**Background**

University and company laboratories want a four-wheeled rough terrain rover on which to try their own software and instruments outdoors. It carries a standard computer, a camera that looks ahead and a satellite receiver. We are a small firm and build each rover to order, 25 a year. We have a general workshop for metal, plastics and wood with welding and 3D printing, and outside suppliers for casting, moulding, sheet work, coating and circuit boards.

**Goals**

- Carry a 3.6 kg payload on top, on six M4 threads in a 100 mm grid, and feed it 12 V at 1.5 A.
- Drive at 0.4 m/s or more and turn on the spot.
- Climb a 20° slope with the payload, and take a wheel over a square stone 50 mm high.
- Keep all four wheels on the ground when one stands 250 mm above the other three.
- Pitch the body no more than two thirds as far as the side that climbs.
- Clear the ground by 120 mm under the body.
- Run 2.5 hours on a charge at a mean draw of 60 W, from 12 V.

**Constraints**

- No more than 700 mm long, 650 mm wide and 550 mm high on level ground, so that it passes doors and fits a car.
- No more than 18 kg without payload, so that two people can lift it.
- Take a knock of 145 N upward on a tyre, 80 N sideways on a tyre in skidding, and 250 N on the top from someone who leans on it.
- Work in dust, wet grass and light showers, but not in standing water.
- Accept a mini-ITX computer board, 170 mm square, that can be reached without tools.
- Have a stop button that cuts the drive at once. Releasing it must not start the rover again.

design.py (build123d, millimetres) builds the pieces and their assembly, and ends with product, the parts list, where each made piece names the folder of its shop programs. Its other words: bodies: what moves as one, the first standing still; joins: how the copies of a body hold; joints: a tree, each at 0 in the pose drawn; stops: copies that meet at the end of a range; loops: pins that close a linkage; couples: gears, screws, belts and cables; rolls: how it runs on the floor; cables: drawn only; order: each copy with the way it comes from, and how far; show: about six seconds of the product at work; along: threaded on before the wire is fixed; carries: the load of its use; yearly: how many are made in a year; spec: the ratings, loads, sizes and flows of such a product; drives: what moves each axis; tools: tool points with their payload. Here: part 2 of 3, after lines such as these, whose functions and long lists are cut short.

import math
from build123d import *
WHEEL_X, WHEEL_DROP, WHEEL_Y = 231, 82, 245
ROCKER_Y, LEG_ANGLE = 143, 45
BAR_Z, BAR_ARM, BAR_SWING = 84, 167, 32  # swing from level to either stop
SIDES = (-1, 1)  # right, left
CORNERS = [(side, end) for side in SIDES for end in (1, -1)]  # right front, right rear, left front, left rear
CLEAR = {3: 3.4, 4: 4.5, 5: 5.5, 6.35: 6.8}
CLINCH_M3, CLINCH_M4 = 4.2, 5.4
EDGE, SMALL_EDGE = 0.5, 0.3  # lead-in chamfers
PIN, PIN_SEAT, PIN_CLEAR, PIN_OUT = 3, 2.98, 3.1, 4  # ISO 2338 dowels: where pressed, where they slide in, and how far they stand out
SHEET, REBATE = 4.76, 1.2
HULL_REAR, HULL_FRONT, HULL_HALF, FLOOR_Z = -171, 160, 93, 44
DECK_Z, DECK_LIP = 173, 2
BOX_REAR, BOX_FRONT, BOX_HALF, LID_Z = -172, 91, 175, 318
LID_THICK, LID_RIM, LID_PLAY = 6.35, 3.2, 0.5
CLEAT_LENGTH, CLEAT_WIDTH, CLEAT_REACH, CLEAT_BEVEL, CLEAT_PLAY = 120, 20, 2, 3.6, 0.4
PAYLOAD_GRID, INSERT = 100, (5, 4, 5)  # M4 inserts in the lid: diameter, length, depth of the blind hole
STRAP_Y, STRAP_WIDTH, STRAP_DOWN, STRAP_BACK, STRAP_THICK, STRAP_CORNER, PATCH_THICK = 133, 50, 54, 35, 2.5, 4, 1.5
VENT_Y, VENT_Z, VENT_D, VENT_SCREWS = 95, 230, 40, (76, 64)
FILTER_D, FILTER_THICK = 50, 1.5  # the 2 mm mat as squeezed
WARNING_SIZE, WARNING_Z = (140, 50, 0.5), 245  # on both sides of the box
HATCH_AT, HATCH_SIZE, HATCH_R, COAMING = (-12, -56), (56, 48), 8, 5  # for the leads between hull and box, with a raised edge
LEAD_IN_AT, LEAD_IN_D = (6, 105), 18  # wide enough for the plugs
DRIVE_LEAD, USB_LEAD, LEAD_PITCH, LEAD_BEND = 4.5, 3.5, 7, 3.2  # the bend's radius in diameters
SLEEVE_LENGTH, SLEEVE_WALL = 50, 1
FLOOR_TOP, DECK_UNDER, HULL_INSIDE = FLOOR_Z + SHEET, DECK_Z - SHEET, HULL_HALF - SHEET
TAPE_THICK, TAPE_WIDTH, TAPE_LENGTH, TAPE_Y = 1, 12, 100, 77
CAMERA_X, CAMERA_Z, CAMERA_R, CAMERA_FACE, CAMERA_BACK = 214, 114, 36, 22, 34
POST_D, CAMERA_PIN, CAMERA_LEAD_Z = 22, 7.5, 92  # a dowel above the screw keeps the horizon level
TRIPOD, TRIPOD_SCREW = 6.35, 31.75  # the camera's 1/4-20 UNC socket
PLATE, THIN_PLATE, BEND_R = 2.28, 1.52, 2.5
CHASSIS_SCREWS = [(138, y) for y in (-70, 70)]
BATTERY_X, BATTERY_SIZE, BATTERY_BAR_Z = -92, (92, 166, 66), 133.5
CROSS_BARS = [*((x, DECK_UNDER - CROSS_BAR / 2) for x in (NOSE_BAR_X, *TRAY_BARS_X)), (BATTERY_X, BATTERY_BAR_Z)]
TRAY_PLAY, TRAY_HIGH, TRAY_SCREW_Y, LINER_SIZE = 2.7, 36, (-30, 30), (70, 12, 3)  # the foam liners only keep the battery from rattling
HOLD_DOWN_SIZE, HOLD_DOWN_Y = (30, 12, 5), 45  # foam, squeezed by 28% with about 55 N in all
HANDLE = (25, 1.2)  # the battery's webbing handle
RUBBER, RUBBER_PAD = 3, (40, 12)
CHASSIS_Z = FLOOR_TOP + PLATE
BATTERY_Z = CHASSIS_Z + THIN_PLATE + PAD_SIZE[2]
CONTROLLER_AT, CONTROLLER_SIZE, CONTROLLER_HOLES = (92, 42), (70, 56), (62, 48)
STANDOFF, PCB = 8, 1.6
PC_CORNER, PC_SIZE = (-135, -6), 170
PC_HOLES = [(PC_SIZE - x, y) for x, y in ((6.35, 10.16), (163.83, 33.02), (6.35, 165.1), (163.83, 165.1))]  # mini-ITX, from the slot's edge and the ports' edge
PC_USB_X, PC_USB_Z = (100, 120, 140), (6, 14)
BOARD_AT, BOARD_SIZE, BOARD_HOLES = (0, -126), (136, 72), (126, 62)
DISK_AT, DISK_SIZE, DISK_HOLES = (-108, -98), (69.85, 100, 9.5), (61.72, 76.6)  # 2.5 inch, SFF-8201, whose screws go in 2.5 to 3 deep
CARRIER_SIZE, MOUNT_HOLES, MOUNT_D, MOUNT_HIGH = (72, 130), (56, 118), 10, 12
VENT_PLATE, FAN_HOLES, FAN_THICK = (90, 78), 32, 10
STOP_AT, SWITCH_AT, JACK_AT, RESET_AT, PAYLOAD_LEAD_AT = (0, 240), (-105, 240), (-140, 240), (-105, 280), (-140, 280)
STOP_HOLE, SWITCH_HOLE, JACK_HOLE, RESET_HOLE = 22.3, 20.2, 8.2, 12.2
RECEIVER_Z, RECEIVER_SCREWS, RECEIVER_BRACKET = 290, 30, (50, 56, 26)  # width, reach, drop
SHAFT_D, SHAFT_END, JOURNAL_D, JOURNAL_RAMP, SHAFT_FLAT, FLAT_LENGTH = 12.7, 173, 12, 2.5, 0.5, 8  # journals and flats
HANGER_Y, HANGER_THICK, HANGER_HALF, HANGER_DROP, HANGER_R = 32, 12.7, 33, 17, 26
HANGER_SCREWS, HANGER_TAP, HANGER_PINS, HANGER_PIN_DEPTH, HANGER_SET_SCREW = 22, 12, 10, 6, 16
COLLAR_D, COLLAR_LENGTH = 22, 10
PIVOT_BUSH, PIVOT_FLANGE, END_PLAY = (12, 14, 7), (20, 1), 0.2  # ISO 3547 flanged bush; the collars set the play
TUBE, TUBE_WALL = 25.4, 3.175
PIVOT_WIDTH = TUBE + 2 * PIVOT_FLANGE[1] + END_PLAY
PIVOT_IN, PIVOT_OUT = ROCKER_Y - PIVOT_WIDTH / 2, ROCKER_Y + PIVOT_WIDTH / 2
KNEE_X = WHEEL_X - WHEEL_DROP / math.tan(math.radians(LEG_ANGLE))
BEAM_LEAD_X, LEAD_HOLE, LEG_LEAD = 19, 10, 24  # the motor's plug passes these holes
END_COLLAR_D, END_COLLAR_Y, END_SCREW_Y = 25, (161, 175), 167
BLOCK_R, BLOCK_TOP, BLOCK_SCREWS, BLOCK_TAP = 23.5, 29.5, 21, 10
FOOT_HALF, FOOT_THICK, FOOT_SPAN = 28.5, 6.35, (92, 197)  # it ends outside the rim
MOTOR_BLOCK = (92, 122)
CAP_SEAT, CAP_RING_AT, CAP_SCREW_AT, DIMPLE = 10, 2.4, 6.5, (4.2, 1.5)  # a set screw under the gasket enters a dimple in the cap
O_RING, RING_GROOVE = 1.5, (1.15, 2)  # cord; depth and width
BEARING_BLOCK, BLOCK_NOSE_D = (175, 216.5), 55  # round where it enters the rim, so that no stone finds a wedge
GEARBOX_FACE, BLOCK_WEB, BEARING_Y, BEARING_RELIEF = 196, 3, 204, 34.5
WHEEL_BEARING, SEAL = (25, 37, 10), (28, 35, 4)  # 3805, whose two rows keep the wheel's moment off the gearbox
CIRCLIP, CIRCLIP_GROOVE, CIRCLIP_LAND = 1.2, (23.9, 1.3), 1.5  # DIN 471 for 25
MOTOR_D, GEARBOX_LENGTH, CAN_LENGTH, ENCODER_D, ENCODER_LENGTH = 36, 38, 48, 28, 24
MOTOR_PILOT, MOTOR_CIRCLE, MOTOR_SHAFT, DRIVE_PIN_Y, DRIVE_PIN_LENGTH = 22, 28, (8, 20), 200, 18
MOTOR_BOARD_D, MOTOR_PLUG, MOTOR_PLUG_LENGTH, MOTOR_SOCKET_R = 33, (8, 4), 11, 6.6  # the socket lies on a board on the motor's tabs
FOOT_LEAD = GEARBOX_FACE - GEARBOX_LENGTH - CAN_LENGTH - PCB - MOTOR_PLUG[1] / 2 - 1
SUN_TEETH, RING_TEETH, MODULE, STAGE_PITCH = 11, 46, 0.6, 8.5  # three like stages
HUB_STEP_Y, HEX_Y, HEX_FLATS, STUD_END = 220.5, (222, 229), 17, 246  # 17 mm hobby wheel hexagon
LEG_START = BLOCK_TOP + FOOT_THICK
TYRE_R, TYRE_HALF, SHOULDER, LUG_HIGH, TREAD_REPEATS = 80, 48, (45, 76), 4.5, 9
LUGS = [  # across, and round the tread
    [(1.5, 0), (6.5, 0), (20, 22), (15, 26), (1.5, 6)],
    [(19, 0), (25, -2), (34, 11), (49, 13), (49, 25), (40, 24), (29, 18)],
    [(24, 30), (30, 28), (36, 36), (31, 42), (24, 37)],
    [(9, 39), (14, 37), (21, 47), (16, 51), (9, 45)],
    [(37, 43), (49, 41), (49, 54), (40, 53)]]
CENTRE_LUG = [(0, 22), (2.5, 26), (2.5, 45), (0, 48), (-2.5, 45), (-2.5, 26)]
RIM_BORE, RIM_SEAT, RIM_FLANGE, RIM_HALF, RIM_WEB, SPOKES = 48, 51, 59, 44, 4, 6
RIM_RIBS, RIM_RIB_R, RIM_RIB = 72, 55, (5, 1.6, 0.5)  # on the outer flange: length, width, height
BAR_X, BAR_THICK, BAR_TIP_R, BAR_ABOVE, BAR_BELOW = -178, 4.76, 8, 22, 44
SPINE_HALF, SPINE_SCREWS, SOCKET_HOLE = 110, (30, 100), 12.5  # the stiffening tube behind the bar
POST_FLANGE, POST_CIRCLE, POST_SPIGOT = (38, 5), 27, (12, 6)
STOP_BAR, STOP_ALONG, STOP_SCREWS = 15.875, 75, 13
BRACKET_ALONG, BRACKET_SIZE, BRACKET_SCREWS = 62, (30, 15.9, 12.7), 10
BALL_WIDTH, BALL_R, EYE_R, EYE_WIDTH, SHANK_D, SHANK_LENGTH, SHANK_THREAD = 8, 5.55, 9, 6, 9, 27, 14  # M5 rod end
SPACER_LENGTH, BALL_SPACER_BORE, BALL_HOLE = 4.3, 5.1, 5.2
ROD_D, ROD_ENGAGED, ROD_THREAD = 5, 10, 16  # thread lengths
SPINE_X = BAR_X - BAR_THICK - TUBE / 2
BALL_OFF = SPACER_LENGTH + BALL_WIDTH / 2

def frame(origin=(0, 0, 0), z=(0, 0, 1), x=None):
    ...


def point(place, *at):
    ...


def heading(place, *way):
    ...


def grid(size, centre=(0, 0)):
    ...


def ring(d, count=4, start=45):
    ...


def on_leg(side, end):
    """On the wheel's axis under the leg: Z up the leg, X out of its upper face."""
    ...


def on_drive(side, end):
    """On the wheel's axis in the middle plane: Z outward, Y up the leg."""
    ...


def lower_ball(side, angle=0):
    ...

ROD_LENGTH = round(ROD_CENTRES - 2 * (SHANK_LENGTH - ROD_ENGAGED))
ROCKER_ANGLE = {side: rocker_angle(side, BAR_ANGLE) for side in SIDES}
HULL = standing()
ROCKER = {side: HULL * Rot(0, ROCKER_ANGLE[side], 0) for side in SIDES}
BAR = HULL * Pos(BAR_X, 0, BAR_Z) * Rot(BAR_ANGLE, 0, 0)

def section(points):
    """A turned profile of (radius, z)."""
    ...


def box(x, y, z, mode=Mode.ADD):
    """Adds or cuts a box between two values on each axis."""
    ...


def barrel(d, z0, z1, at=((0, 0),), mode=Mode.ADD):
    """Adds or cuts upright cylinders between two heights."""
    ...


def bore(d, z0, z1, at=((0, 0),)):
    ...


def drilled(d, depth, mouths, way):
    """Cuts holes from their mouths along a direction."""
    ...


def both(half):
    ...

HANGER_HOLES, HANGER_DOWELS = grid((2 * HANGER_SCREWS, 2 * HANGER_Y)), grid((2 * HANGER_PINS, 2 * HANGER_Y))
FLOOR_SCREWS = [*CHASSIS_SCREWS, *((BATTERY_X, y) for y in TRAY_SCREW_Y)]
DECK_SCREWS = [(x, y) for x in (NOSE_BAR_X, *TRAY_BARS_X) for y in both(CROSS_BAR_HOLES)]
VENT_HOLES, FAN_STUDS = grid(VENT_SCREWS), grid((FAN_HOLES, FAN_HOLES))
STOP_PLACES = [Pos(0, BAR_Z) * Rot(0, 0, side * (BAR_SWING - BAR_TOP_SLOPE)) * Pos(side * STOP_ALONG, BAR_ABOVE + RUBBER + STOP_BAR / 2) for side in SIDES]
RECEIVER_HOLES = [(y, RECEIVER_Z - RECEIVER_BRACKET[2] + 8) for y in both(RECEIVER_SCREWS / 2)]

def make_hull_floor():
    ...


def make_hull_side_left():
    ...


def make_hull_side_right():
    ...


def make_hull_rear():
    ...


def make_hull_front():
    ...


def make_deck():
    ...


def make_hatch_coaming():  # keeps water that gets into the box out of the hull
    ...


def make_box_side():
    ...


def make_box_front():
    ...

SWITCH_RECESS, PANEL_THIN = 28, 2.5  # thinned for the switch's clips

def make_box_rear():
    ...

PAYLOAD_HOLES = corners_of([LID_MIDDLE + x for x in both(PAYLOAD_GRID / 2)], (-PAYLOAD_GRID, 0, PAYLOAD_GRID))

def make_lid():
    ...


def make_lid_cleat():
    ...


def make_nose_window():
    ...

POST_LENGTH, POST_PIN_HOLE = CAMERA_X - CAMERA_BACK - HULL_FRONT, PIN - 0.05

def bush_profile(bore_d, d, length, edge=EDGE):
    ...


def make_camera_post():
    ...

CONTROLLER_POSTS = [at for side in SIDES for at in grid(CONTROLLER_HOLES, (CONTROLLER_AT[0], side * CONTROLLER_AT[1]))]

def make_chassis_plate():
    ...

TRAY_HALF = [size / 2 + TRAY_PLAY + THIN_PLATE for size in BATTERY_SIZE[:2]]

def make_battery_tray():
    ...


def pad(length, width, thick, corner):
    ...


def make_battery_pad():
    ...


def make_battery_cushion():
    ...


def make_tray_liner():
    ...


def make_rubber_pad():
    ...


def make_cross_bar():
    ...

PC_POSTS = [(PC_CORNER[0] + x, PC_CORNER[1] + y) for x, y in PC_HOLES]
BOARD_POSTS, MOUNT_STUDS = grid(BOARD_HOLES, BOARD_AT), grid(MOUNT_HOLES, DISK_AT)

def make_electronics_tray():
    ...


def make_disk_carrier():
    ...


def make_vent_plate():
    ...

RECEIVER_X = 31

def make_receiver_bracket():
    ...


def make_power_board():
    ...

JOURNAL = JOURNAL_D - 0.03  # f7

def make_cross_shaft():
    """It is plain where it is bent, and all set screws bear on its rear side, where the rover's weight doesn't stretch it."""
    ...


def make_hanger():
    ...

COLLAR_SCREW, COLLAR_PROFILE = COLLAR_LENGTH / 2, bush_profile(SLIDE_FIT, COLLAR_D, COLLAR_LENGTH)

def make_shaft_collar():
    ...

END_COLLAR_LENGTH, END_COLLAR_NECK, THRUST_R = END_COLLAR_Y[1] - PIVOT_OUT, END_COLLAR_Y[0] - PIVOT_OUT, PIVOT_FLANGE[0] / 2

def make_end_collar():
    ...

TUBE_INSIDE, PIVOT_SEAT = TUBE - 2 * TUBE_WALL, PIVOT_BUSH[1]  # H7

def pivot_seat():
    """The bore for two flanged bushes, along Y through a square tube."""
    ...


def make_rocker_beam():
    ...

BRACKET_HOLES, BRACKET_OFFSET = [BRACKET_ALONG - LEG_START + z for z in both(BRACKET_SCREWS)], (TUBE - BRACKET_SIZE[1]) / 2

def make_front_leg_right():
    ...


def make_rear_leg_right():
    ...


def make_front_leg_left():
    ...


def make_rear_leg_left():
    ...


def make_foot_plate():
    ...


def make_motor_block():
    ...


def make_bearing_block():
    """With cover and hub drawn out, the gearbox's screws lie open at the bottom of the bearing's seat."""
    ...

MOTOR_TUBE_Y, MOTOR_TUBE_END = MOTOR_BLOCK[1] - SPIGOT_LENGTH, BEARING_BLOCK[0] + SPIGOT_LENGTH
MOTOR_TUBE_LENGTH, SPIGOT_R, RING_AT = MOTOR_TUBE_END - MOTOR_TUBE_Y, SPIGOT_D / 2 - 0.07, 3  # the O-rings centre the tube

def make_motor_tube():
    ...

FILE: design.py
# ---- Differential
def bar_outline():
    """Tapers from the pivot to a round tip at each end."""
    touch = lambda x, r, middle_r, up: (x + r * (middle_r - BAR_TIP_R) / BAR_ARM, up * r * math.sqrt(1 - ((middle_r - BAR_TIP_R) / BAR_ARM) ** 2))
    top, tip_top = touch(0, BAR_ABOVE, BAR_ABOVE, 1), touch(BAR_ARM, BAR_TIP_R, BAR_ABOVE, 1)
    low, tip_low = touch(0, BAR_BELOW, BAR_BELOW, -1), touch(BAR_ARM, BAR_TIP_R, BAR_BELOW, -1)
    with BuildSketch() as outline:
        with BuildLine():
            for side in SIDES:
                at = lambda p: (side * p[0], p[1])
                Line(at(top), at(tip_top))
                ThreePointArc(at(tip_top), (side * (BAR_ARM + BAR_TIP_R), 0), at(tip_low))
                Line(at(tip_low), at(low))
            ThreePointArc(top, (0, BAR_ABOVE), (-top[0], top[1]))
            ThreePointArc(low, (0, -BAR_BELOW), (-low[0], low[1]))
        make_face()
    return outline.sketch


SPINE_HOLES, BAR_EYE = [(side * y, 0) for side in SIDES for y in SPINE_SCREWS], PIVOT_FLANGE[0] + 2


def make_bar_plate():
    with BuildPart() as plate:
        extrude(bar_outline(), BAR_THICK, dir=(0, 0, 1))
        bore(BAR_EYE, 0, BAR_THICK)
        bore(CLEAR[4], 0, BAR_THICK, SPINE_HOLES)
        bore(BALL_HOLE, 0, BAR_THICK, [(x, 0) for x in both(BAR_ARM)])
    return plate.part


def make_bar_spine():
    with BuildPart() as spine:
        Box(2 * SPINE_HALF, TUBE, TUBE)
        Box(2 * SPINE_HALF, TUBE_INSIDE, TUBE_INSIDE, mode=Mode.SUBTRACT)
        pivot_seat()
        for d, way in ((CLEAR[4], 1), (SOCKET_HOLE, -1)):  # the nuts sit inside, reached from behind
            drilled(d, TUBE, [(x, 0, 0) for x, _ in SPINE_HOLES], (0, way, 0))
    return spine.part


POST_SHOULDER = HULL_REAR - SPINE_X - PIVOT_WIDTH / 2
POST_END = POST_SHOULDER + PIVOT_WIDTH + SHAFT_END - PIVOT_OUT
POST_BACK = [(POST_SPIGOT[0] / 2 - EDGE, -POST_SPIGOT[1]), (POST_SPIGOT[0] / 2, EDGE - POST_SPIGOT[1]), (POST_SPIGOT[0] / 2, 0), (POST_FLANGE[0] / 2, 0)]
POST_FRONT = [(POST_FLANGE[0] / 2, POST_FLANGE[1] - EDGE), (POST_FLANGE[0] / 2 - EDGE, POST_FLANGE[1]), (THRUST_R, POST_FLANGE[1]), (THRUST_R, POST_SHOULDER),
              (JOURNAL / 2, POST_SHOULDER), (JOURNAL / 2, POST_END - EDGE), (JOURNAL / 2 - EDGE, POST_END)]


def make_bar_post():
    with BuildPart() as post:
        revolve(section([(0, -POST_SPIGOT[1]), *POST_BACK, *POST_FRONT, (0, POST_END)]), Axis.Z)
        bore(4, 0, POST_FLANGE[1], ring(POST_CIRCLE))
    return post.part


def make_stop_block():
    with BuildPart() as block:
        Box(RUBBER_PAD[0], STOP_BAR, STOP_BAR)
        bore(5, *both(STOP_BAR / 2), [(x, 0) for x in both(STOP_SCREWS)])
    return block.part


def make_push_rod():
    with BuildPart() as rod:
        barrel(ROD_D, *both(ROD_LENGTH / 2))
        chamfer(rod.edges().filter_by(GeomType.CIRCLE), EDGE)
    return rod.part


SPACER_PROFILE = [(4.75, 0), (4.75, 1), (3.5, 3), (3.5, SPACER_LENGTH)]


def make_ball_spacer():
    with BuildPart() as spacer:
        revolve(section([(BALL_SPACER_BORE / 2, 0), *SPACER_PROFILE, (BALL_SPACER_BORE / 2, SPACER_LENGTH)]), Axis.Z)
    return spacer.part


# ---- Bought: wheels
def mirrored(half):
    return [*half, *((r, -z) for r, z in half[::-1])]


def crowned(crown, shoulder, flank):
    """A tyre's section: a crown that falls to the shoulder, and the flank down to the bead."""
    with BuildSketch(Plane.XZ) as profile:
        with BuildLine():
            ThreePointArc((shoulder[0], -shoulder[1]), (crown, 0), shoulder)
            Polyline(*mirrored([shoulder, *flank]))
        make_face()
    return profile.sketch


def make_tyre():
    bead, lug_root = RIM_HALF - 3, 60
    with BuildPart() as lugs:
        for outline in (CENTRE_LUG, *LUGS, *([(-v, s) for v, s in lug[::-1]] for lug in LUGS)):
            middle = sum(s for _, s in outline) / len(outline)
            turn = Rot(0, 0, -math.degrees((middle + 8) / TYRE_R))
            with BuildSketch(Plane(turn * Location(Plane.YZ.offset(lug_root)))):
                Polygon(*((middle - s, v) for v, s in outline), align=None)
            extrude(amount=TYRE_R - lug_root + 1, dir=heading(turn, 1, 0, 0))
    with BuildPart() as tyre:
        with PolarLocations(0, TREAD_REPEATS):
            add(lugs.part)
        revolve(crowned(TYRE_R, SHOULDER[::-1], [(73, TYRE_HALF), (69, TYRE_HALF), (67, bead + 3)]), Axis.Z, mode=Mode.INTERSECT)
        revolve(crowned(TYRE_R - LUG_HIGH, (72.2, 43), [(70, 45.8), (65, 47), (RIM_FLANGE + 0.3, RIM_HALF + 0.5), (RIM_FLANGE + 0.3, bead), (RIM_SEAT, bead)]), Axis.Z)
        revolve(crowned(TYRE_R - LUG_HIGH - 2.2, (70.2, 40), [(66, 44), (62, bead), (61, bead - 4), (RIM_SEAT - 1, bead - 4)]), Axis.Z, mode=Mode.SUBTRACT)
    return tyre.part


def make_tyre_foam():
    with BuildPart() as foam:
        revolve(crowned(TYRE_R - LUG_HIGH - 2.4, (70.5, 36.5), [(RIM_SEAT, 36.5)]), Axis.Z)
    return foam.part


def make_rim():
    seat, face = HEX_Y[1] - WHEEL_Y, HEX_Y[1] + RIM_WEB - WHEEL_Y
    back = seat - 6.5
    with BuildPart() as rim:
        revolve(section(mirrored([(RIM_BORE, RIM_HALF - 6), (RIM_BORE + 1, RIM_HALF - 2), (RIM_BORE + 3, RIM_HALF), (RIM_FLANGE - 1, RIM_HALF),
                                  (RIM_FLANGE, RIM_HALF - 1), (RIM_FLANGE, RIM_HALF - 3), (RIM_SEAT, RIM_HALF - 3)])), Axis.Z)
        barrel(27, back, face)
        spoke = section([(12, back + 1), (RIM_BORE + 1, back + 4), (RIM_BORE + 1, 26), (RIM_BORE - 2.5, 22), (RIM_BORE - 5, face + 8), (12, face - 1)])
        for k in range(SPOKES):
            for offset in both(4.5):
                extrude((Pos(0, offset, 0) * spoke).rotate(Axis.Z, k * 360 / SPOKES), 1.4, both=True)
        with BuildSketch(Plane.XY.offset(back)):
            RegularPolygon(HEX_FLATS / 2 + 0.05, 6, major_radius=False)
        extrude(amount=seat - back, mode=Mode.SUBTRACT)
        bore(8.2, back, face)
        with BuildSketch(Plane.XY.offset(RIM_HALF)), PolarLocations(RIM_RIB_R, RIM_RIBS):
            Rectangle(*RIM_RIB[:2])
        extrude(amount=RIM_RIB[2])
    return rim.part


# ---- Bought: drives, bearings, seals, rod ends
MOTOR_BACK, COVER_THICK, ROTOR_SHAFT = -GEARBOX_LENGTH - CAN_LENGTH, 10, 3.2
BOARD_BACK, SOCKET_SIZE = MOTOR_BACK - PCB, [size + 2 for size in MOTOR_PLUG]
SUN_D, RING_D = MODULE * SUN_TEETH, MODULE * RING_TEETH
MOTOR_SOCKET = frame((0, MOTOR_SOCKET_R, FOOT_LEAD - GEARBOX_FACE), (0, 1, 0))


def make_gearbox():
    with BuildPart() as gearbox:
        barrel(MOTOR_D, -GEARBOX_LENGTH, 0)
        chamfer(gearbox.edges().filter_by(GeomType.CIRCLE), EDGE)
        barrel(MOTOR_PILOT, 0, 2)
        bore(MOTOR_SHAFT[0] + 0.04, -GEARBOX_LENGTH, 2)
        bore(RING_D, -COVER_THICK - 3 * STAGE_PITCH - 0.1, -COVER_THICK)
        bore(3, -6, 0, ring(MOTOR_CIRCLE))
    return gearbox.part


def planets(top):
    barrel(RING_D - 1, top - 2.5, top - 0.1)
    barrel((RING_D - SUN_D) / 2 - 0.2, top - STAGE_PITCH, top - 2.5, ring((RING_D + SUN_D) / 2, 3))


def make_planet_stage():
    with BuildPart() as stage:
        planets(0)
        barrel(SUN_D, -0.1, STAGE_PITCH - 2.6)
    return stage.part


def make_gearbox_shaft():
    """It is ordered with a cross hole in place of a flat."""
    d, length = MOTOR_SHAFT
    with BuildPart() as shaft:
        barrel(d, -COVER_THICK - 0.1, length)
        chamfer(shaft.edges().sort_by(Axis.Z)[-1], EDGE)
        planets(-COVER_THICK)
        drilled(PIN, d, [(-d / 2, 0, DRIVE_PIN_Y - GEARBOX_FACE)], (1, 0, 0))
    return shaft.part


def make_motor_can():
    """A board soldered on its two tabs carries the keyed socket and, in front, the encoder's two sensors."""
    width, high = SOCKET_SIZE
    with BuildPart() as can:
        barrel(MOTOR_D - 0.4, MOTOR_BACK, -GEARBOX_LENGTH)
        fillet(can.edges().filter_by(GeomType.CIRCLE), 1)
        bore(MOTOR_D - 3, MOTOR_BACK + 9, -GEARBOX_LENGTH - 2)
        bore(10, MOTOR_BACK + 5, MOTOR_BACK + 9)
        with BuildSketch(Plane.XY.offset(-GEARBOX_LENGTH - 6)):  # the two magnets
            Circle(MOTOR_D / 2 - 1)
            Circle(11.8, mode=Mode.SUBTRACT)
            Rectangle(MOTOR_D, 9, mode=Mode.SUBTRACT)
        extrude(amount=-26)
        barrel(MOTOR_BOARD_D, BOARD_BACK, MOTOR_BACK)
        box(both(width / 2), (MOTOR_SOCKET_R - 1, MOTOR_SOCKET_R + PLUG_DEPTH), (BOARD_BACK - high, BOARD_BACK))
        extrude(MOTOR_SOCKET * plug_outline(MOTOR_PLUG), PLUG_DEPTH, dir=(0, 1, 0), mode=Mode.SUBTRACT)
        bore(ROTOR_SHAFT + 0.04, BOARD_BACK, -GEARBOX_LENGTH)
    return can.part


def make_motor_rotor():
    sun = -COVER_THICK - 2 * STAGE_PITCH - 2.6
    with BuildPart() as rotor:
        barrel(ROTOR_SHAFT, BOARD_BACK - 4, sun)
        barrel(SUN_D, sun - 6, sun)
        with BuildSketch(Plane.XY.offset(-GEARBOX_LENGTH - 7)):
            Circle(11.5)
            with PolarLocations(10, 5):
                Rectangle(8, 2, mode=Mode.SUBTRACT)
        extrude(amount=-24)
        barrel(8, MOTOR_BACK + 5.1, MOTOR_BACK + 13)
    return rotor.part


def make_encoder():
    width, high = SOCKET_SIZE
    with BuildPart() as encoder:
        barrel(ENCODER_D, BOARD_BACK - ENCODER_LENGTH, BOARD_BACK)
        fillet(encoder.edges().sort_by(Axis.Z)[0], 2)
        bore(ENCODER_D - 6, BOARD_BACK - 8, BOARD_BACK)
        box(both(width / 2 + 0.5), (0, ENCODER_D), (BOARD_BACK - high - 0.5, BOARD_BACK), Mode.SUBTRACT)
    return encoder.part


def make_encoder_magnet():
    with BuildPart() as magnet:
        barrel(10, BOARD_BACK - 6, BOARD_BACK - 0.5)
        bore(ROTOR_SHAFT, BOARD_BACK - 4, BOARD_BACK)
    return magnet.part


def make_circlip():
    """DIN 471: it narrows toward its two eyes."""
    bore_r, back, eye = CIRCLIP_GROOVE[0] / 2, 3, 4.4
    eyes = [(bore_r + eye / 2 - 0.2, y) for y in both(3)]
    with BuildPart() as clip:
        with BuildSketch():
            with Locations((-0.7, 0)):
                Circle(bore_r + back - 0.7)
            with Locations(*eyes):
                Circle(eye / 2)
                Circle(1, mode=Mode.SUBTRACT)
            Circle(bore_r, mode=Mode.SUBTRACT)
            with Locations((bore_r, 0)):
                Rectangle(3 * eye, 2, mode=Mode.SUBTRACT)
        extrude(amount=CIRCLIP)
    return clip.part


def make_inner_ring(size, d):
    with BuildPart() as inner:
        revolve(section(bush_profile(size[0], d, size[2], 0.1)), Axis.Z)
    return inner.part


def make_outer_ring(size, inner_d):
    """With its seals, which stand back from the faces."""
    _, d, width = size
    seal, land = inner_d / 2 + 0.03, d / 2 - 1.6
    half = [(seal, 0.3), (land, 0.3), (land, 0), (d / 2 - 0.3, 0), (d / 2, 0.3)]
    with BuildPart() as outer:
        revolve(section([*half, *((r, width - z) for r, z in half[::-1])]), Axis.Z)
    return outer.part


def make_pivot_bush():
    """It is made 0.04 over its seat, and closes in to a running fit."""
    inside, outside, length = PIVOT_BUSH[0] / 2 + 0.01, PIVOT_BUSH[1] / 2 + 0.02, PIVOT_BUSH[2]
    with BuildPart() as bush:
        revolve(section([(inside + 0.3, 0), (THRUST_R, 0), (THRUST_R, PIVOT_FLANGE[1]), (outside, PIVOT_FLANGE[1]), (outside, length - 0.6),
                         (outside - 0.2, length), (inside, length), (inside, 0.3)]), Axis.Z)
    return bush.part


def make_shaft_seal():
    lip, case, width = SEAL[0] / 2, SEAL[1] / 2, SEAL[2]
    with BuildPart() as seal:
        revolve(section([(case, 0), (case, width), (lip + 0.6, width), (lip - 0.15, 1.8), (lip + 0.7, 1.2), (lip + 1.6, 2.8), (case - 1.2, 2.8), (case - 1.2, 0)]), Axis.Z)
    return seal.part


def make_o_ring(bore_d):
    with BuildPart() as o_ring:
        Torus((bore_d + O_RING) / 2, O_RING / 2)
    return o_ring.part


GROMMET_LIP, GROMMET_SQUEEZE, BLIND_BORE = 1, 0.13, 14


def make_grommet(hole, wall, lead_d=DRIVE_LEAD, leads=((0, 0),)):
    lip, pinch, waist = GROMMET_LIP, GROMMET_SQUEEZE * GROMMET_LIP, (hole + GROMMET_SQUEEZE * (hole - len(leads) * lead_d)) / 2
    half = [(0, lip), (hole / 2 + lip / 2, lip), (hole / 2 + lip, -pinch), (waist, -pinch)]
    with BuildPart() as grommet:
        revolve(section([*half, *((x, -wall - z) for x, z in half[::-1])]), Axis.Z)
        bore(lead_d, -wall - lip, lip, leads)
    return grommet.part


def make_blind_grommet():
    """Its skin is pierced for a payload's leads."""
    with BuildPart() as grommet:
        add(make_grommet(LEAD_IN_D, SHEET, BLIND_BORE))
        barrel(BLIND_BORE, 0, GROMMET_LIP)
    return grommet.part


def lead_in_rocker(side, end):
    """The corners of a drive's lead, from the leg's grommet over the knee to the beam's."""
    drive, y = on_drive(side, end), side * ROCKER_Y
    return [*(point(drive, 0, LEG_START + LEG_LEAD, z) for z in (ROCKER_Y - TUBE / 2 - 2, ROCKER_Y + 6)), Vector(end * KNEE_X, y, 0),
            *(Vector(end * BEAM_LEAD_X, y, z) for z in (4 - TUBE_INSIDE / 2, TUBE / 2 + 3))]


def at_knee(side, end):
    """A frame on the lead's corner there, X the way it comes, and the angle by which it turns toward Y."""
    before, knee, after = lead_in_rocker(side, end)[1:4]
    return frame(knee, (knee - before).cross(after - knee), knee - before), (knee - before).get_angle(after - knee)


def make_knee_sleeve():
    """Keeps the lead off the root of the mitre's weld."""
    turn, half = math.radians(at_knee(1, 1)[1]), SLEEVE_LENGTH / 2
    with BuildPart() as sleeve:
        with BuildLine() as path:
            FilletPolyline((-half, 0), (0, 0), (half * math.cos(turn), half * math.sin(turn)), radius=LEAD_BEND * DRIVE_LEAD)
        with BuildSketch(Plane.YZ.offset(-half)):
            Circle(DRIVE_LEAD / 2 + SLEEVE_WALL)
            Circle(DRIVE_LEAD / 2, mode=Mode.SUBTRACT)
        sweep(path=path.wire())
    return sleeve.part


TIE_WIDTH = 2.5
TIE_Y = HULL_INSIDE - GROMMET_LIP - TIE_WIDTH  # behind the hull's grommet, it takes a pull on the lead


def make_lead_tie():
    with BuildPart() as tie:
        barrel(DRIVE_LEAD + 2, 0, TIE_WIDTH)
        box(both(2), (DRIVE_LEAD / 2, DRIVE_LEAD / 2 + 4), (0, TIE_WIDTH))
        bore(DRIVE_LEAD, 0, TIE_WIDTH)
    return tie.part


def make_rod_end():
    """Z runs along the shank, X through the eye."""
    with BuildPart() as housing:
        Cylinder(EYE_R, EYE_WIDTH, rotation=(0, 90, 0))
        revolve(section([(0, 6), (EYE_WIDTH / 2 - 0.2, 6), (SHANK_D / 2, 13), (SHANK_D / 2, SHANK_LENGTH), (0, SHANK_LENGTH)]), Axis.Z)
        Sphere(BALL_R + 0.03, rotation=(0, 90, 0), mode=Mode.SUBTRACT)
        bore(ROD_D, SHANK_LENGTH - SHANK_THREAD, SHANK_LENGTH)
    return housing.part


def make_rod_end_ball():
    with BuildPart() as ball:
        Sphere(BALL_R)
        Box(20, 20, BALL_WIDTH, mode=Mode.INTERSECT)
        bore(5.02, *both(BALL_WIDTH))
    return ball.part


def make_lid_strap():
    """With its loops inward, it grips one hook patch on the lid and another on the box's front."""
    under, over = PATCH_THICK, PATCH_THICK + STRAP_THICK
    with BuildPart() as strap:
        with BuildSketch(Plane.XZ) as profile:
            Polygon((under, under), (under, -STRAP_DOWN), (over, -STRAP_DOWN), (over, over), (-STRAP_BACK, over), (-STRAP_BACK, under), align=None)
            fillet(profile.vertices().sort_by(Axis((0, 0, 0), (1, 1, 0)))[-1], over)
        extrude(amount=STRAP_WIDTH / 2, both=True)
        fillet(strap.edges().filter_by(Axis.X).group_by(Axis.Z)[0], STRAP_CORNER)
    return strap.part


def make_hook_patch():
    with BuildPart() as patch:
        box((0, PATCH_THICK), both(STRAP_WIDTH / 2), (-STRAP_DOWN, -LID_THICK))
        fillet(patch.edges().filter_by(Axis.X), STRAP_CORNER)
    return patch.part


def make_lid_patch():  # under the strap
    with BuildPart() as patch:
        box((-STRAP_BACK, 0), both(STRAP_WIDTH / 2), (0, PATCH_THICK))
    return patch.part


def make_warning_label():
    return pad(*WARNING_SIZE, 3)


def make_window_tape():
    with BuildPart() as tape:
        box(both(TAPE_WIDTH / 2), both(TAPE_LENGTH / 2), (0, TAPE_THICK))
    return tape.part


# ---- Bought: camera and electrics
DOME_R = 27


def make_camera():
    """It looks along +Z."""
    with BuildPart() as camera:
        Sphere(CAMERA_R)
        box(both(CAMERA_R), both(CAMERA_R), (-CAMERA_BACK, CAMERA_FACE), Mode.INTERSECT)
        revolve(section([(0, CAMERA_FACE), (13, CAMERA_FACE), (10, CAMERA_FACE + 8), (6, CAMERA_FACE + 8), (4, CAMERA_FACE + 5), (0, CAMERA_FACE + 5)]), Axis.Z)
        bore(TRIPOD, -CAMERA_BACK, 9 - CAMERA_BACK)
        bore(PIN_CLEAR, -CAMERA_BACK, PIN_OUT + 1 - CAMERA_BACK, [(0, CAMERA_PIN)])
    return camera.part


def make_camera_dome():
    rise = 17
    with BuildPart() as dome:
        for wall, mode in ((0, Mode.ADD), (1.5, Mode.SUBTRACT)):
            radius = (DOME_R ** 2 + rise ** 2) / (2 * rise)
            with Locations((0, 0, CAMERA_FACE + rise - radius)):
                Sphere(radius - wall, mode=mode)
        split(bisect_by=Plane.XY.offset(CAMERA_FACE))
    return dome.part


def make_battery():
    """Its handle lies flat across the top."""
    with BuildPart() as battery:
        box(both(BATTERY_SIZE[0] / 2), both(BATTERY_SIZE[1] / 2), (0, BATTERY_SIZE[2]))
        fillet(battery.edges().filter_by(Axis.X), 14)
        fillet(battery.faces().filter_by(Axis.X).edges(), 2)
        box(both(BATTERY_SIZE[0] / 2 - 2), both(HANDLE[0] / 2), (BATTERY_SIZE[2], BATTERY_SIZE[2] + HANDLE[1]))
    return battery.part


PLUG_DEPTH, PLUG_LENGTH, PLUG_GRIP = 7, 13, 0.015
CONTROLLER_SOCKETS = {"drive A": ((-29, 10), (6, 14)), "drive B": ((-29, -10), (6, 14)), "sense": ((-17, -22), (8, 4)), "supply": ((29, -9), (6, 10)), "usb": ((29, 10), (4, 8))}


def socket(at, size, z):
    """An upright shrouded header, keyed by a rib in one corner."""
    x, y = at
    box((x - size[0] / 2 - 1, x + size[0] / 2 + 1), (y - size[1] / 2 - 1, y + size[1] / 2 + 1), (z, z + PLUG_DEPTH + 2))
    extrude(Pos(x, y, z + 2) * plug_outline(size), PLUG_DEPTH, dir=(0, 0, 1), mode=Mode.SUBTRACT)


def plug_outline(size, grip=0):
    x, y = size[0] / 2 + grip, size[1] / 2 + grip
    with BuildSketch() as outline:
        Polygon((-x, -y), (x, -y), (x, y - 1.2), (x - 1.2, y), (-x, y), align=None)
    return outline.sketch


def make_plug(size, length=PLUG_LENGTH):
    with BuildPart() as plug:
        extrude(plug_outline(size, PLUG_GRIP), length, dir=(0, 0, 1))
    return plug.part


def finned(x, y, z, fins):
    """Adds a heat sink whose fins run along X."""
    box(x, y, (z[0], z[0] + 3))
    step = (y[1] - y[0] - 1.2) / (fins - 1)
    for k in range(fins):
        box(x, (y[0] + k * step, y[0] + k * step + 1.2), z)


def make_controller():
    with BuildPart() as board:
        box(*(both(size / 2) for size in CONTROLLER_SIZE), (0, PCB))
        bore(3.2, 0, PCB, grid(CONTROLLER_HOLES))
        for at, size in CONTROLLER_SOCKETS.values():
            socket(at, size, PCB)
        barrel(10, PCB, 14, [(12, y) for y in both(21)])
    return board.part


def make_controller_sink():
    with BuildPart() as sink:
        finned((-18, 18), both(14), (PCB, 16), 7)
    return sink.part


USB_PLUG, ATX_AT, ATX_SIZE, ATX_BOARD = (12, 4.5), (7, 100), (9, 50), 52


def make_pc_board():
    """Its origin is the corner at the row of ports, which face -Y."""
    with BuildPart() as board:
        box((0, PC_SIZE), (0, PC_SIZE), (0, PCB))
        bore(3.4, 0, PCB, PC_HOLES)
        socket(ATX_AT, ATX_SIZE, PCB)
        box((157, 165), (45, 135), (PCB, 12))
        box((40, 150), (150, 158), (PCB, 7))
        box((14, 34), (30, 42), (PCB, 10))
        barrel(8, PCB, 11, [(140, y) for y in range(50, 130, 16)])
    return board.part


def make_pc_ports():
    with BuildPart() as ports:
        box((16, 152), (0, 18), (PCB, 19))
        box((60, 88), (0, 18), (19, 32))
        for x in PC_USB_X:
            for z in PC_USB_Z:
                extrude(frame((x, PLUG_DEPTH, z), (0, -1, 0)) * plug_outline(USB_PLUG), PLUG_DEPTH, dir=(0, -1, 0), mode=Mode.SUBTRACT)
    return ports.part


def make_pc_sink():
    with BuildPart() as sink:
        finned((45, 125), (65, 135), (PCB, 32), 14)
    return sink.part


def make_pc_memory():
    with BuildPart() as memory:
        box((61, 129), (153, 155), (7, 37))
    return memory.part


def make_pc_supply():
    with BuildPart() as supply:
        extrude(plug_outline(ATX_SIZE, PLUG_GRIP), PLUG_LENGTH, dir=(0, 0, 1))
        box((-1, 0.6), both(ATX_BOARD / 2), (PLUG_LENGTH, 42))
        box(both(4), both(5), (34, 42))
        for y in both(14):
            box((-8, -1), (y - 6, y + 6), (22, 34))
    return supply.part


def make_radio_stick():
    with BuildPart() as stick:
        extrude(plug_outline(USB_PLUG, PLUG_GRIP), PLUG_DEPTH + 2, dir=(0, 0, 1))
        box(both(8), both(3.4), (PLUG_DEPTH + 2, 28))
    return stick.part


def make_disk():
    with BuildPart() as disk:
        with BuildSketch():
            RectangleRounded(*DISK_SIZE[:2], 1.5)
        extrude(amount=DISK_SIZE[2])
        bore(3, 0, 4, grid(DISK_HOLES))
    return disk.part


def make_disk_mount():
    with BuildPart() as mount:
        barrel(MOUNT_D, 0, MOUNT_HIGH)
        bore(3, 0, 5.2)
        bore(3, MOUNT_HIGH - 5.2, MOUNT_HIGH)
    return mount.part


def make_fan():
    with BuildPart() as fan:
        with BuildSketch():
            RectangleRounded(40, 40, 3)
            Circle(19, mode=Mode.SUBTRACT)
            Circle(10)
            with PolarLocations(13.8, 7):
                Rectangle(10.8, 5, rotation=20)
        extrude(amount=FAN_THICK)
        bore(CLEAR[3], 0, FAN_THICK, FAN_STUDS)
    return fan.part


def make_filter_mat():
    with BuildPart() as mat:
        barrel(FILTER_D, 0, FILTER_THICK)
    return mat.part


def make_receiver():
    with BuildPart() as receiver:
        barrel(48, 0, 14)
        fillet(receiver.edges().sort_by(Axis.Z)[-1], 5)
        bore(4, 0, 7)
    return receiver.part


def make_stop_button():
    with BuildPart() as button:
        revolve(section([(0, -42), (10, -42), (10, -14), (11, -14), (11, 0), (14.5, 0), (14.5, 8), (9, 8), (9, 15), (16, 15), (16, 21), (12, 25), (0, 26)]), Axis.Z)
    return button.part


def make_reset_button():
    with BuildPart() as button:
        revolve(section([(0, -20), (4.5, -20), (4.5, -12), (6, -12), (6, 0), (8.5, 0), (8.5, 2), (7, 3.5), (4.5, 3.5), (4.5, 5), (0, 5.5)]), Axis.Z)
    return button.part


def make_master_switch():
    r = SWITCH_HOLE / 2
    with BuildPart() as switch:
        barrel(SWITCH_HOLE - 0.4, -14, 0)
        barrel(23, 0, 2)
        box((0, r + 0.5), both(1), (-PANEL_THIN, 0))
        with BuildSketch(Plane.XZ):
            Polygon((-7, 2), (7, 2), (7, 5), (0, 3), (-7, 2.5), align=None)
        extrude(amount=5, both=True)
        box(both(2), both(r + 0.5), (-PANEL_THIN - 2, -PANEL_THIN))
        for x in both(4):
            box((x - 0.4, x + 0.4), both(2.4), (-21, -14))
    return switch.part


def make_charge_jack():
    with BuildPart() as jack:
        revolve(section([(0, -13), (3.25, -13), (3.25, -8), (4, -8), (4, 0), (5, 0), (5, 2), (2.8, 2), (2.8, -7), (1, -7), (1, 0), (0, 0)]), Axis.Z)
    return jack.part


# ---- Bought: fasteners
def hex_socket(flats, top, depth):
    with BuildSketch(Plane.XY.offset(top)) as key:
        RegularPolygon(flats / 2, 6, major_radius=False)
    extrude(key.sketch, -depth, mode=Mode.SUBTRACT)


def shank(d, length):
    return [(0, -length), (0.38 * d, -length), (d / 2, 0.12 * d - length), (d / 2, 0)]


def make_button_screw(d, length):
    head, high, key = {3: (5.7, 1.65, 2), 4: (7.6, 2.2, 2.5), 5: (9.5, 2.75, 3), 6: (10.5, 3.3, 4), TRIPOD: (11.1, 3.35, 3.97)}[d]
    with BuildPart() as screw:
        with BuildSketch(Plane.XZ):
            with BuildLine():
                Polyline((0.62 * key, high), (0, high), *shank(d, length), (head / 2, 0), (head / 2, 0.15 * high))
                RadiusArc((head / 2, 0.15 * high), (0.62 * key, high), -0.62 * head)
            make_face()
        revolve(axis=Axis.Z)
        hex_socket(key, high, 0.6 * high)
    return screw.part


def make_set_screw(d, length):
    with BuildPart() as screw:
        revolve(section([*shank(d, length), (0, 0)]), Axis.Z)
        hex_socket(d / 2, 0, 0.39 * length)
    return screw.part


def make_nut(d, flats, high, collar=0):
    with BuildPart() as nut:
        with BuildSketch():
            RegularPolygon(flats / 2, 6, major_radius=False)
        extrude(amount=high)
        edge = 0.06 * flats
        revolve(section([(0, 0), (flats / 2, 0), (0.6 * flats, 1.3 * edge), (0.6 * flats, high - 1.3 * edge), (flats / 2, high), (0, high)]), Axis.Z, mode=Mode.INTERSECT)
        if collar:
            revolve(section([(0, high), (0.47 * flats, high), (0.4 * flats, collar), (0, collar)]), Axis.Z)
        bore(d, 0, max(high, collar))
    return nut.part


def make_sleeve(bore_d, d, length):
    with BuildPart() as sleeve:
        barrel(d, 0, length)
        bore(bore_d, 0, length)
    return sleeve.part


def make_clinch_nut(d, hole, body, high):
    with BuildPart() as nut:
        barrel(body, 0, high)
        barrel(hole, -0.9, 0)
        bore(d, -0.9, high)
    return nut.part


def make_insert():
    d, length, _ = INSERT
    with BuildPart() as insert:
        barrel(d, -length, 0)
        bore(4, -length, 0)
    return insert.part


def make_pin(length):
    with BuildPart() as pin:
        barrel(PIN, 0, length)
        chamfer(pin.edges().filter_by(GeomType.CIRCLE), SMALL_EDGE)
    return pin.part


def make_spring_pin():
    with BuildPart() as pin:
        revolve(section(bush_profile(PIN - 1.2, PIN + 0.02, DRIVE_PIN_LENGTH, SMALL_EDGE)), Axis.Z)
    return pin.part


def make_stud(length):
    with BuildPart() as stud:
        barrel(3, 0, length)
        chamfer(stud.edges().sort_by(Axis.Z)[-1], 0.36)
    return stud.part


# ---- Where the copies stand
UP, DOWN, AHEAD, ASTERN = (0, 0, 1), (0, 0, -1), (1, 0, 0), (-1, 0, 0)
OVER = Rot(180, 0, 0)


def lifted(places, z):
    return [place * Pos(0, 0, z) for place in places]


def spread(place, spots, z=0):
    return [place * Pos(x, y, z) for x, y in spots]

def radial(place, z, tip, length):
    """A set screw along +X, its tip so far from the axis."""
    return place * frame((tip + length, 0, z), AHEAD)


FLOOR, DECK = HULL * Pos(0, 0, FLOOR_Z), HULL * Pos(0, 0, DECK_UNDER)
HULL_SIDE = {s: HULL * frame((0, s * HULL_HALF, 0), (0, -s, 0), (s, 0, 0)) for s in SIDES}
HULL_BACK, HULL_FACE = HULL * frame((HULL_REAR, 0, 0), AHEAD), HULL * frame((HULL_FRONT, 0, 0), ASTERN, (0, -1, 0))
BOX_SIDES = [HULL * frame(((BOX_REAR + BOX_FRONT) / 2, s * BOX_HALF, 0), (0, -s, 0), (s, 0, 0)) for s in SIDES]
BOX_BACK, BOX_FACE = HULL * frame((BOX_REAR, 0, 0), AHEAD), HULL * frame((BOX_FRONT, 0, 0), ASTERN, (0, -1, 0))
LID, STRAPS = HULL * frame((0, 0, LID_Z), DOWN), [HULL * Pos(BOX_FRONT, y, LID_Z) for y in both(STRAP_Y)]
CHASSIS, BATTERY_TRAY = HULL * Pos(0, 0, FLOOR_TOP), HULL * Pos(BATTERY_X, 0, CHASSIS_Z)
LINERS = [BATTERY_TRAY * Rot(0, 0, 90 * turn) * frame((TRAY_HALF[turn % 2] - THIN_PLATE, 0, TRAY_HIGH - 1 - LINER_SIZE[1] / 2), ASTERN) for turn in range(4)]
TRAY = HULL * Pos(0, 0, DECK_Z)
CAMERA = HULL * frame((CAMERA_X, 0, CAMERA_Z), AHEAD)
CONTROLLERS = [CHASSIS * Pos(CONTROLLER_AT[0], s * CONTROLLER_AT[1], STANDOFF) for s in SIDES]
PC, BOARD = TRAY * Pos(*PC_CORNER, STANDOFF), TRAY * Pos(*BOARD_AT, STANDOFF)
CARRIER = TRAY * Pos(*DISK_AT, THIN_PLATE + MOUNT_HIGH)
VENTS = [BOX_FACE * Pos(-VENT_Y, VENT_Z, 0), BOX_BACK * Pos(VENT_Y, VENT_Z, 0)]
RECEIVER_SHELF = HULL * Pos(BOX_REAR + SHEET, 0, RECEIVER_Z)
USB_PORTS = [PC * frame((x, PLUG_DEPTH, z), (0, -1, 0)) for x in PC_USB_X for z in PC_USB_Z]
LEAD_INS = [HULL * frame((LEAD_IN_AT[0], s * HULL_HALF, LEAD_IN_AT[1]), (0, s, 0)) for s in SIDES]
LEAD_PAIR = [(x, 0) for x in both(LEAD_PITCH / 2)]
STOP_BLOCKS = [HULL_BACK * place * Pos(0, 0, REBATE - STOP_BAR / 2) for place in STOP_PLACES]
RUBBER_PADS = [block * frame((0, -STOP_BAR / 2, 0), (0, -1, 0)) for block in STOP_BLOCKS]
CUSHIONS = [HULL * frame((BATTERY_X, y, BATTERY_Z + BATTERY_SIZE[2]), UP, (0, 1, 0)) for y in both(HOLD_DOWN_Y)]
CAMERA_POST = HULL * frame((HULL_FRONT, 0, CAMERA_Z), AHEAD)


def controller_plugs(*sockets):
    return [board * Pos(*CONTROLLER_SOCKETS[name][0], PCB + 2) for board in CONTROLLERS for name in sockets]


SHAFT = [HULL * frame(z=(0, s, 0), x=ASTERN) for s in SIDES]  # Z outward, X toward the set screws
HANGERS = [HULL * frame((0, s * HANGER_Y + HANGER_THICK / 2, 0), (0, -1, 0)) for s in SIDES]
COLLARS = [shaft * Pos(0, 0, y) * OVER for shaft in SHAFT for y in (HANGER_Y + HANGER_THICK / 2 + COLLAR_LENGTH, PIVOT_IN)]
BEAMS = [ROCKER[s] * Pos(0, s * ROCKER_Y, 0) for s in SIDES]
LEGS = [ROCKER[s] * on_leg(s, e) * Pos(0, 0, LEG_START) for s, e in CORNERS]
DRIVES = [ROCKER[s] * on_drive(s, e) for s, e in CORNERS]
FEET = [drive * frame((0, BLOCK_TOP, 0), (0, 1, 0), ASTERN) for drive in DRIVES]
AXLES = [HULL * Pos(point(Rot(0, ROCKER_ANGLE[s], 0), e * WHEEL_X, 0, -WHEEL_DROP)) * Rot(0, ROCKER_ANGLE[1], 0) for s, e in CORNERS]
WHEELS = [axle * frame(z=(0, s, 0)) for axle, (s, _) in zip(AXLES, CORNERS)]
TREAD_TURN = (-6, -14, 2, -6)
TYRES = [axle * frame((0, s * WHEEL_Y, 0), (0, 1, 0)) * Rot(0, 0, turn) for axle, (s, _), turn in zip(AXLES, CORNERS, TREAD_TURN)]
PIVOTS = [*(beam * frame(z=(0, s, 0)) for beam, s in zip(BEAMS, SIDES)), BAR * frame((SPINE_X - BAR_X, 0, 0), ASTERN)]
PIVOT_BUSHES = [pivot * turn * Pos(0, 0, -TUBE / 2 - PIVOT_FLANGE[1]) for pivot in PIVOTS for turn in (Location(), OVER)]
FRONT_DRIVES, REAR_DRIVES = DRIVES[::2], DRIVES[1::2]
BRACKETS = [leg_place * frame((TUBE / 2, -s * BRACKET_OFFSET, BRACKET_ALONG - LEG_START), AHEAD, UP) for leg_place, s in zip(LEGS[1::2], SIDES)]
BAR_PLATE, POST = BAR * frame((-BAR_THICK, 0, 0), AHEAD), HULL * frame((HULL_REAR, 0, BAR_Z), ASTERN)
END_COLLARS = [*lifted(SHAFT, PIVOT_OUT), POST * Pos(0, 0, POST_SHOULDER + PIVOT_WIDTH)]
LOWER_BALLS = [ROCKER[s] * frame(lower_ball(s), (0, s, 0)) for s in SIDES]
UPPER_BALLS = [BAR * frame((-BAR_THICK - BALL_OFF, s * BAR_ARM, 0), AHEAD) for s in SIDES]


def rod_end(ball, other):
    along, eye = (other.position - ball.position).normalized(), heading(ball, *UP)
    return frame(ball.position, along, eye - along * eye.dot(along))


BALLS = [ball for pair in zip(LOWER_BALLS, UPPER_BALLS) for ball in pair]
ROD_ENDS = [rod_end(a, b) for low, high in zip(LOWER_BALLS, UPPER_BALLS) for a, b in ((low, high), (high, low))]

if __name__ == "__main__":
    m3x4, m3x6, m3x8, m3x10, m3x16 = (make_button_screw(3, length) for length in (4, 6, 8, 10, 16))
    m4x8, m4x10, m4x12, m4x16 = (make_button_screw(4, length) for length in (8, 10, 12, 16))
    m5x16 = make_button_screw(5, 16)
    set_m4, set_m5 = make_set_screw(4, 4), make_set_screw(5, HANGER_SET_SCREW)
    tyre, foam, rim = make_tyre(), make_tyre_foam(), make_rim()

    def each(piece, places):
        return [place * piece for place in places]

    assembly = Compound(children=[
        FLOOR * make_hull_floor(),  # Hull floor-1
        HULL_SIDE[-1] * make_hull_side_right(),  # Hull side right-1
        HULL_SIDE[1] * make_hull_side_left(),  # Hull side left-1
        HULL_BACK * make_hull_rear(),  # Hull rear-1
        HULL_FACE * make_hull_front(),  # Hull front-1
        *each(make_grommet(LEAD_IN_D, SHEET, leads=LEAD_PAIR), LEAD_INS),  # Hull grommet
        *each(make_lead_tie(), [place for lead_in_place in LEAD_INS for place in spread(lead_in_place, LEAD_PAIR, TIE_Y - TIE_WIDTH / 2 - HULL_HALF)]),  # Lead tie
        HULL_FACE * Pos(0, CAMERA_LEAD_Z, SHEET) * make_grommet(LEAD_IN_D, SHEET, USB_LEAD),  # Camera grommet-1
        CHASSIS * make_chassis_plate(),  # Chassis plate-1
        BATTERY_TRAY * make_battery_tray(),  # Battery tray-1
        *each(make_clinch_nut(4, CLINCH_M4, 7.9, 2), spread(CHASSIS, CHASSIS_SCREWS, PLATE) + spread(BATTERY_TRAY, [(0, y) for y in TRAY_SCREW_Y], THIN_PLATE)),  # Clinch nut
        *each(m4x10, [place * OVER for place in spread(FLOOR, FLOOR_SCREWS)]),  # Floor screw
        BATTERY_TRAY * Pos(0, 0, THIN_PLATE) * make_battery_pad(),  # Battery pad-1
        *each(make_tray_liner(), LINERS),  # Tray liner
        HULL * Pos(BATTERY_X, 0, BATTERY_Z) * make_battery(),  # Battery-1
        *each(make_cross_bar(), [HULL * Pos(x, 0, z) for x, z in CROSS_BARS]),  # Cross bar
        *each(m4x12, [HULL * frame((x, s * HULL_HALF, z), (0, s, 0)) for s in SIDES for x, z in CROSS_BARS]),  # Side screw
        *each(make_battery_cushion(), CUSHIONS),  # Battery cushion
        *each(make_rubber_pad(), RUBBER_PADS),  # Rubber pad
        *each(make_sleeve(3, CLINCH_M3, STANDOFF), spread(CHASSIS, CONTROLLER_POSTS) + spread(TRAY, PC_POSTS + BOARD_POSTS)),  # Standoff
        *each(m3x6, spread(CHASSIS, CONTROLLER_POSTS, STANDOFF + PCB) + spread(TRAY, PC_POSTS + BOARD_POSTS, STANDOFF + PCB)),  # Board screw
        *each(make_controller(), CONTROLLERS),  # Motor controller
        *each(make_controller_sink(), CONTROLLERS),  # Controller heat sink
        *each(make_plug(CONTROLLER_SOCKETS["drive A"][1]), controller_plugs("drive A", "drive B")),  # Drive plug
        *each(make_plug(CONTROLLER_SOCKETS["sense"][1]), controller_plugs("sense")),  # Sense plug
        *each(make_plug(CONTROLLER_SOCKETS["supply"][1]), controller_plugs("supply")),  # Supply plug
        *each(make_plug(CONTROLLER_SOCKETS["usb"][1]), controller_plugs("usb")),  # Mini USB plug
        CAMERA_POST * make_camera_post(),  # Camera post-1
        CAMERA_POST * Pos(0, CAMERA_PIN, -PIN_OUT) * make_pin(POST_LENGTH + 2 * PIN_OUT),  # Camera dowel-1
        CAMERA * make_camera(),  # Camera-1
        CAMERA * make_camera_dome(),  # Camera dome-1
        HULL_FACE * Pos(0, CAMERA_Z, SHEET) * make_button_screw(TRIPOD, TRIPOD_SCREW),  # Camera screw-1
        *each(make_window_tape(), [HULL * frame((HULL_FRONT, y, (FLOOR_TOP + DECK_UNDER) / 2), AHEAD) for y in both(TAPE_Y)]),  # Window tape
        HULL * Pos(0, 0, FLOOR_TOP) * make_nose_window(),  # Nose window-1
        DECK * make_deck(),  # Deck-1
        TRAY * Pos(*HATCH_AT) * make_hatch_coaming(),  # Hatch coaming-1
        *each(m4x16, spread(TRAY, DECK_SCREWS[:2]) + spread(TRAY, DECK_SCREWS[2:], THIN_PLATE)),  # Deck screw
        *each(make_box_side(), BOX_SIDES),  # Box side
        *each(make_warning_label(), [wall * Pos(0, WARNING_Z, 0) * OVER for wall in BOX_SIDES]),  # Warning label
        BOX_FACE * make_box_front(),  # Box front-1
        BOX_BACK * make_box_rear(),  # Box rear-1
        LID * make_lid(),  # Lid-1
        LID * Pos(BOX_REAR + SHEET - CLEAT_REACH + CLEAT_WIDTH / 2, 0, LID_THICK) * make_lid_cleat(),  # Lid cleat-1
        *each(make_insert(), [place * OVER for place in spread(LID, PAYLOAD_HOLES)]),  # Payload insert
        *each(make_lid_strap(), STRAPS),  # Lid strap
        *each(make_lid_patch(), STRAPS),  # Lid patch
        *each(make_hook_patch(), STRAPS),  # Hook patch
        *each(make_filter_mat(), lifted(VENTS, SHEET - FILTER_THICK)),  # Filter mat
        *each(make_vent_plate(), lifted(VENTS, SHEET)),  # Vent plate
        *each(m3x10, [place * OVER for vent in VENTS for place in spread(vent, VENT_HOLES)]),  # Vent screw
        VENTS[0] * Pos(0, 0, SHEET + PLATE) * make_fan(),  # Fan-1
        *each(make_stud(18), spread(VENTS[0], FAN_STUDS, SHEET)),  # Fan stud
        *each(make_nut(3, 5.5, 2.4, 4), spread(VENTS[0], FAN_STUDS, SHEET + PLATE + FAN_THICK)),  # Fan nut
        *each(make_clinch_nut(3, CLINCH_M3, 6.3, 1.5), [place for vent in VENTS for place in spread(vent, VENT_HOLES, SHEET + PLATE)] + spread(BOX_BACK, RECEIVER_HOLES, SHEET + PLATE)),  # Wall nut
        BOX_BACK * Pos(*STOP_AT) * OVER * make_stop_button(),  # Stop button-1
        BOX_BACK * Pos(*STOP_AT, SHEET) * make_nut(22, 27, 4),  # Stop button nut-1
        BOX_BACK * Pos(*RESET_AT) * OVER * make_reset_button(),  # Reset button-1
        BOX_BACK * Pos(*RESET_AT, SHEET) * make_nut(12, 15, 2.5),  # Reset button nut-1
        BOX_BACK * Pos(*PAYLOAD_LEAD_AT) * OVER * make_blind_grommet(),  # Blind grommet-1
        BOX_BACK * Pos(*SWITCH_AT) * OVER * make_master_switch(),  # Master switch-1
        BOX_BACK * Pos(*JACK_AT) * OVER * make_charge_jack(),  # Charging socket-1
        BOX_BACK * Pos(*JACK_AT, SHEET) * make_nut(8, 11, 2),  # Socket nut-1
        RECEIVER_SHELF * make_receiver_bracket(),  # Receiver bracket-1
        RECEIVER_SHELF * Pos(RECEIVER_X, 0, 0) * make_receiver(),  # Satellite receiver-1
        RECEIVER_SHELF * Pos(RECEIVER_X, 0, -PLATE) * OVER * m4x8,  # Receiver screw-1
        *each(m3x10, [place * OVER for place in spread(BOX_BACK, RECEIVER_HOLES)]),  # Shelf screw
        TRAY * make_electronics_tray(),  # Electronics tray-1
        BOARD * make_power_board(),  # Power board-1
        PC * make_pc_board(),  # PC board-1
        PC * make_pc_ports(),  # PC ports-1
        PC * make_pc_sink(),  # PC heat sink-1
        PC * make_pc_memory(),  # PC memory-1
        PC * Pos(*ATX_AT, PCB + 2) * make_pc_supply(),  # PC supply-1
        USB_PORTS[0] * make_radio_stick(),  # Radio stick-1
        *each(make_plug(USB_PLUG), [USB_PORTS[k] for k in (1, 2, 3, 4)]),  # USB plug
        *each(make_stud(6), spread(TRAY, MOUNT_STUDS)),  # Clinch stud
        *each(make_disk_mount(), spread(TRAY, MOUNT_STUDS, THIN_PLATE)),  # Disk mount
        CARRIER * make_disk_carrier(),  # Disk carrier-1
        CARRIER * Pos(0, 0, THIN_PLATE) * make_disk(),  # Disk-1
        *each(m3x4, [place * OVER for place in spread(CARRIER, grid(DISK_HOLES))]),  # Disk screw
        *each(m3x6, spread(CARRIER, grid(MOUNT_HOLES), THIN_PLATE)),  # Carrier screw
        *each(make_hanger(), HANGERS),  # Hanger
        *each(make_pin(HANGER_PIN_DEPTH + PIN_OUT), spread(FLOOR, sorted(HANGER_DOWELS, key=lambda at: at[1]), -HANGER_PIN_DEPTH)),  # Hanger dowel
        *each(m5x16, spread(CHASSIS, HANGER_HOLES, PLATE)),  # Hanger screw
        SHAFT[1] * make_cross_shaft(),  # Cross shaft-1
        *each(set_m5, [radial(shaft, HANGER_Y, SHAFT_D / 2, HANGER_SET_SCREW) for shaft in SHAFT]),  # Shaft set screw
        *each(make_shaft_collar(), COLLARS),  # Shaft collar
        *each(set_m4, [radial(collar, COLLAR_SCREW, SHAFT_D / 2, 4) for collar in COLLARS]),  # Collar set screw
        *each(make_end_collar(), END_COLLARS),  # End collar
        *each(make_set_screw(5, 6), [radial(collar, END_SCREW_Y - PIVOT_OUT, JOURNAL / 2 - flat, 6) for collar, flat in zip(END_COLLARS, (SHAFT_FLAT, SHAFT_FLAT, 0))]),  # End set screw
        *each(make_pivot_bush(), PIVOT_BUSHES),  # Pivot bush
        *each(make_rocker_beam(), BEAMS),  # Rocker beam
        LEGS[0] * make_front_leg_right(),  # Front leg right-1
        LEGS[1] * make_rear_leg_right(),  # Rear leg right-1
        LEGS[2] * make_front_leg_left(),  # Front leg left-1
        LEGS[3] * make_rear_leg_left(),  # Rear leg left-1
        *each(make_foot_plate(), FEET),  # Foot plate
        *each(make_grommet(LEAD_HOLE, TUBE_WALL), [beam * Pos(e * BEAM_LEAD_X, 0, TUBE / 2) for beam in BEAMS for e in (1, -1)]),  # Beam grommet
        *each(make_grommet(LEAD_HOLE, TUBE_WALL), [drive * frame((0, LEG_START + LEG_LEAD, ROCKER_Y - TUBE / 2), DOWN) for drive in DRIVES]),  # Leg grommet
        *each(make_grommet(LEAD_HOLE, FOOT_THICK), [foot * Pos(0, FOOT_LEAD, FOOT_THICK) for foot in FEET]),  # Foot grommet
        *each(make_knee_sleeve(), [ROCKER[s] * at_knee(s, e)[0] for s, e in CORNERS]),  # Knee sleeve
        *each(make_motor_block(), lifted(DRIVES, MOTOR_BLOCK[0])),  # Motor block
        *each(make_bearing_block(), lifted(DRIVES, BEARING_BLOCK[0])),  # Bearing block
        *each(make_motor_tube(), lifted(DRIVES, MOTOR_TUBE_Y)),  # Motor tube
        *each(make_o_ring(40), [drive * Pos(0, 0, y) for drive in DRIVES for y in (MOTOR_BLOCK[0] + CAP_RING_AT, MOTOR_TUBE_Y + RING_AT, MOTOR_TUBE_END - RING_AT)]),  # O-ring
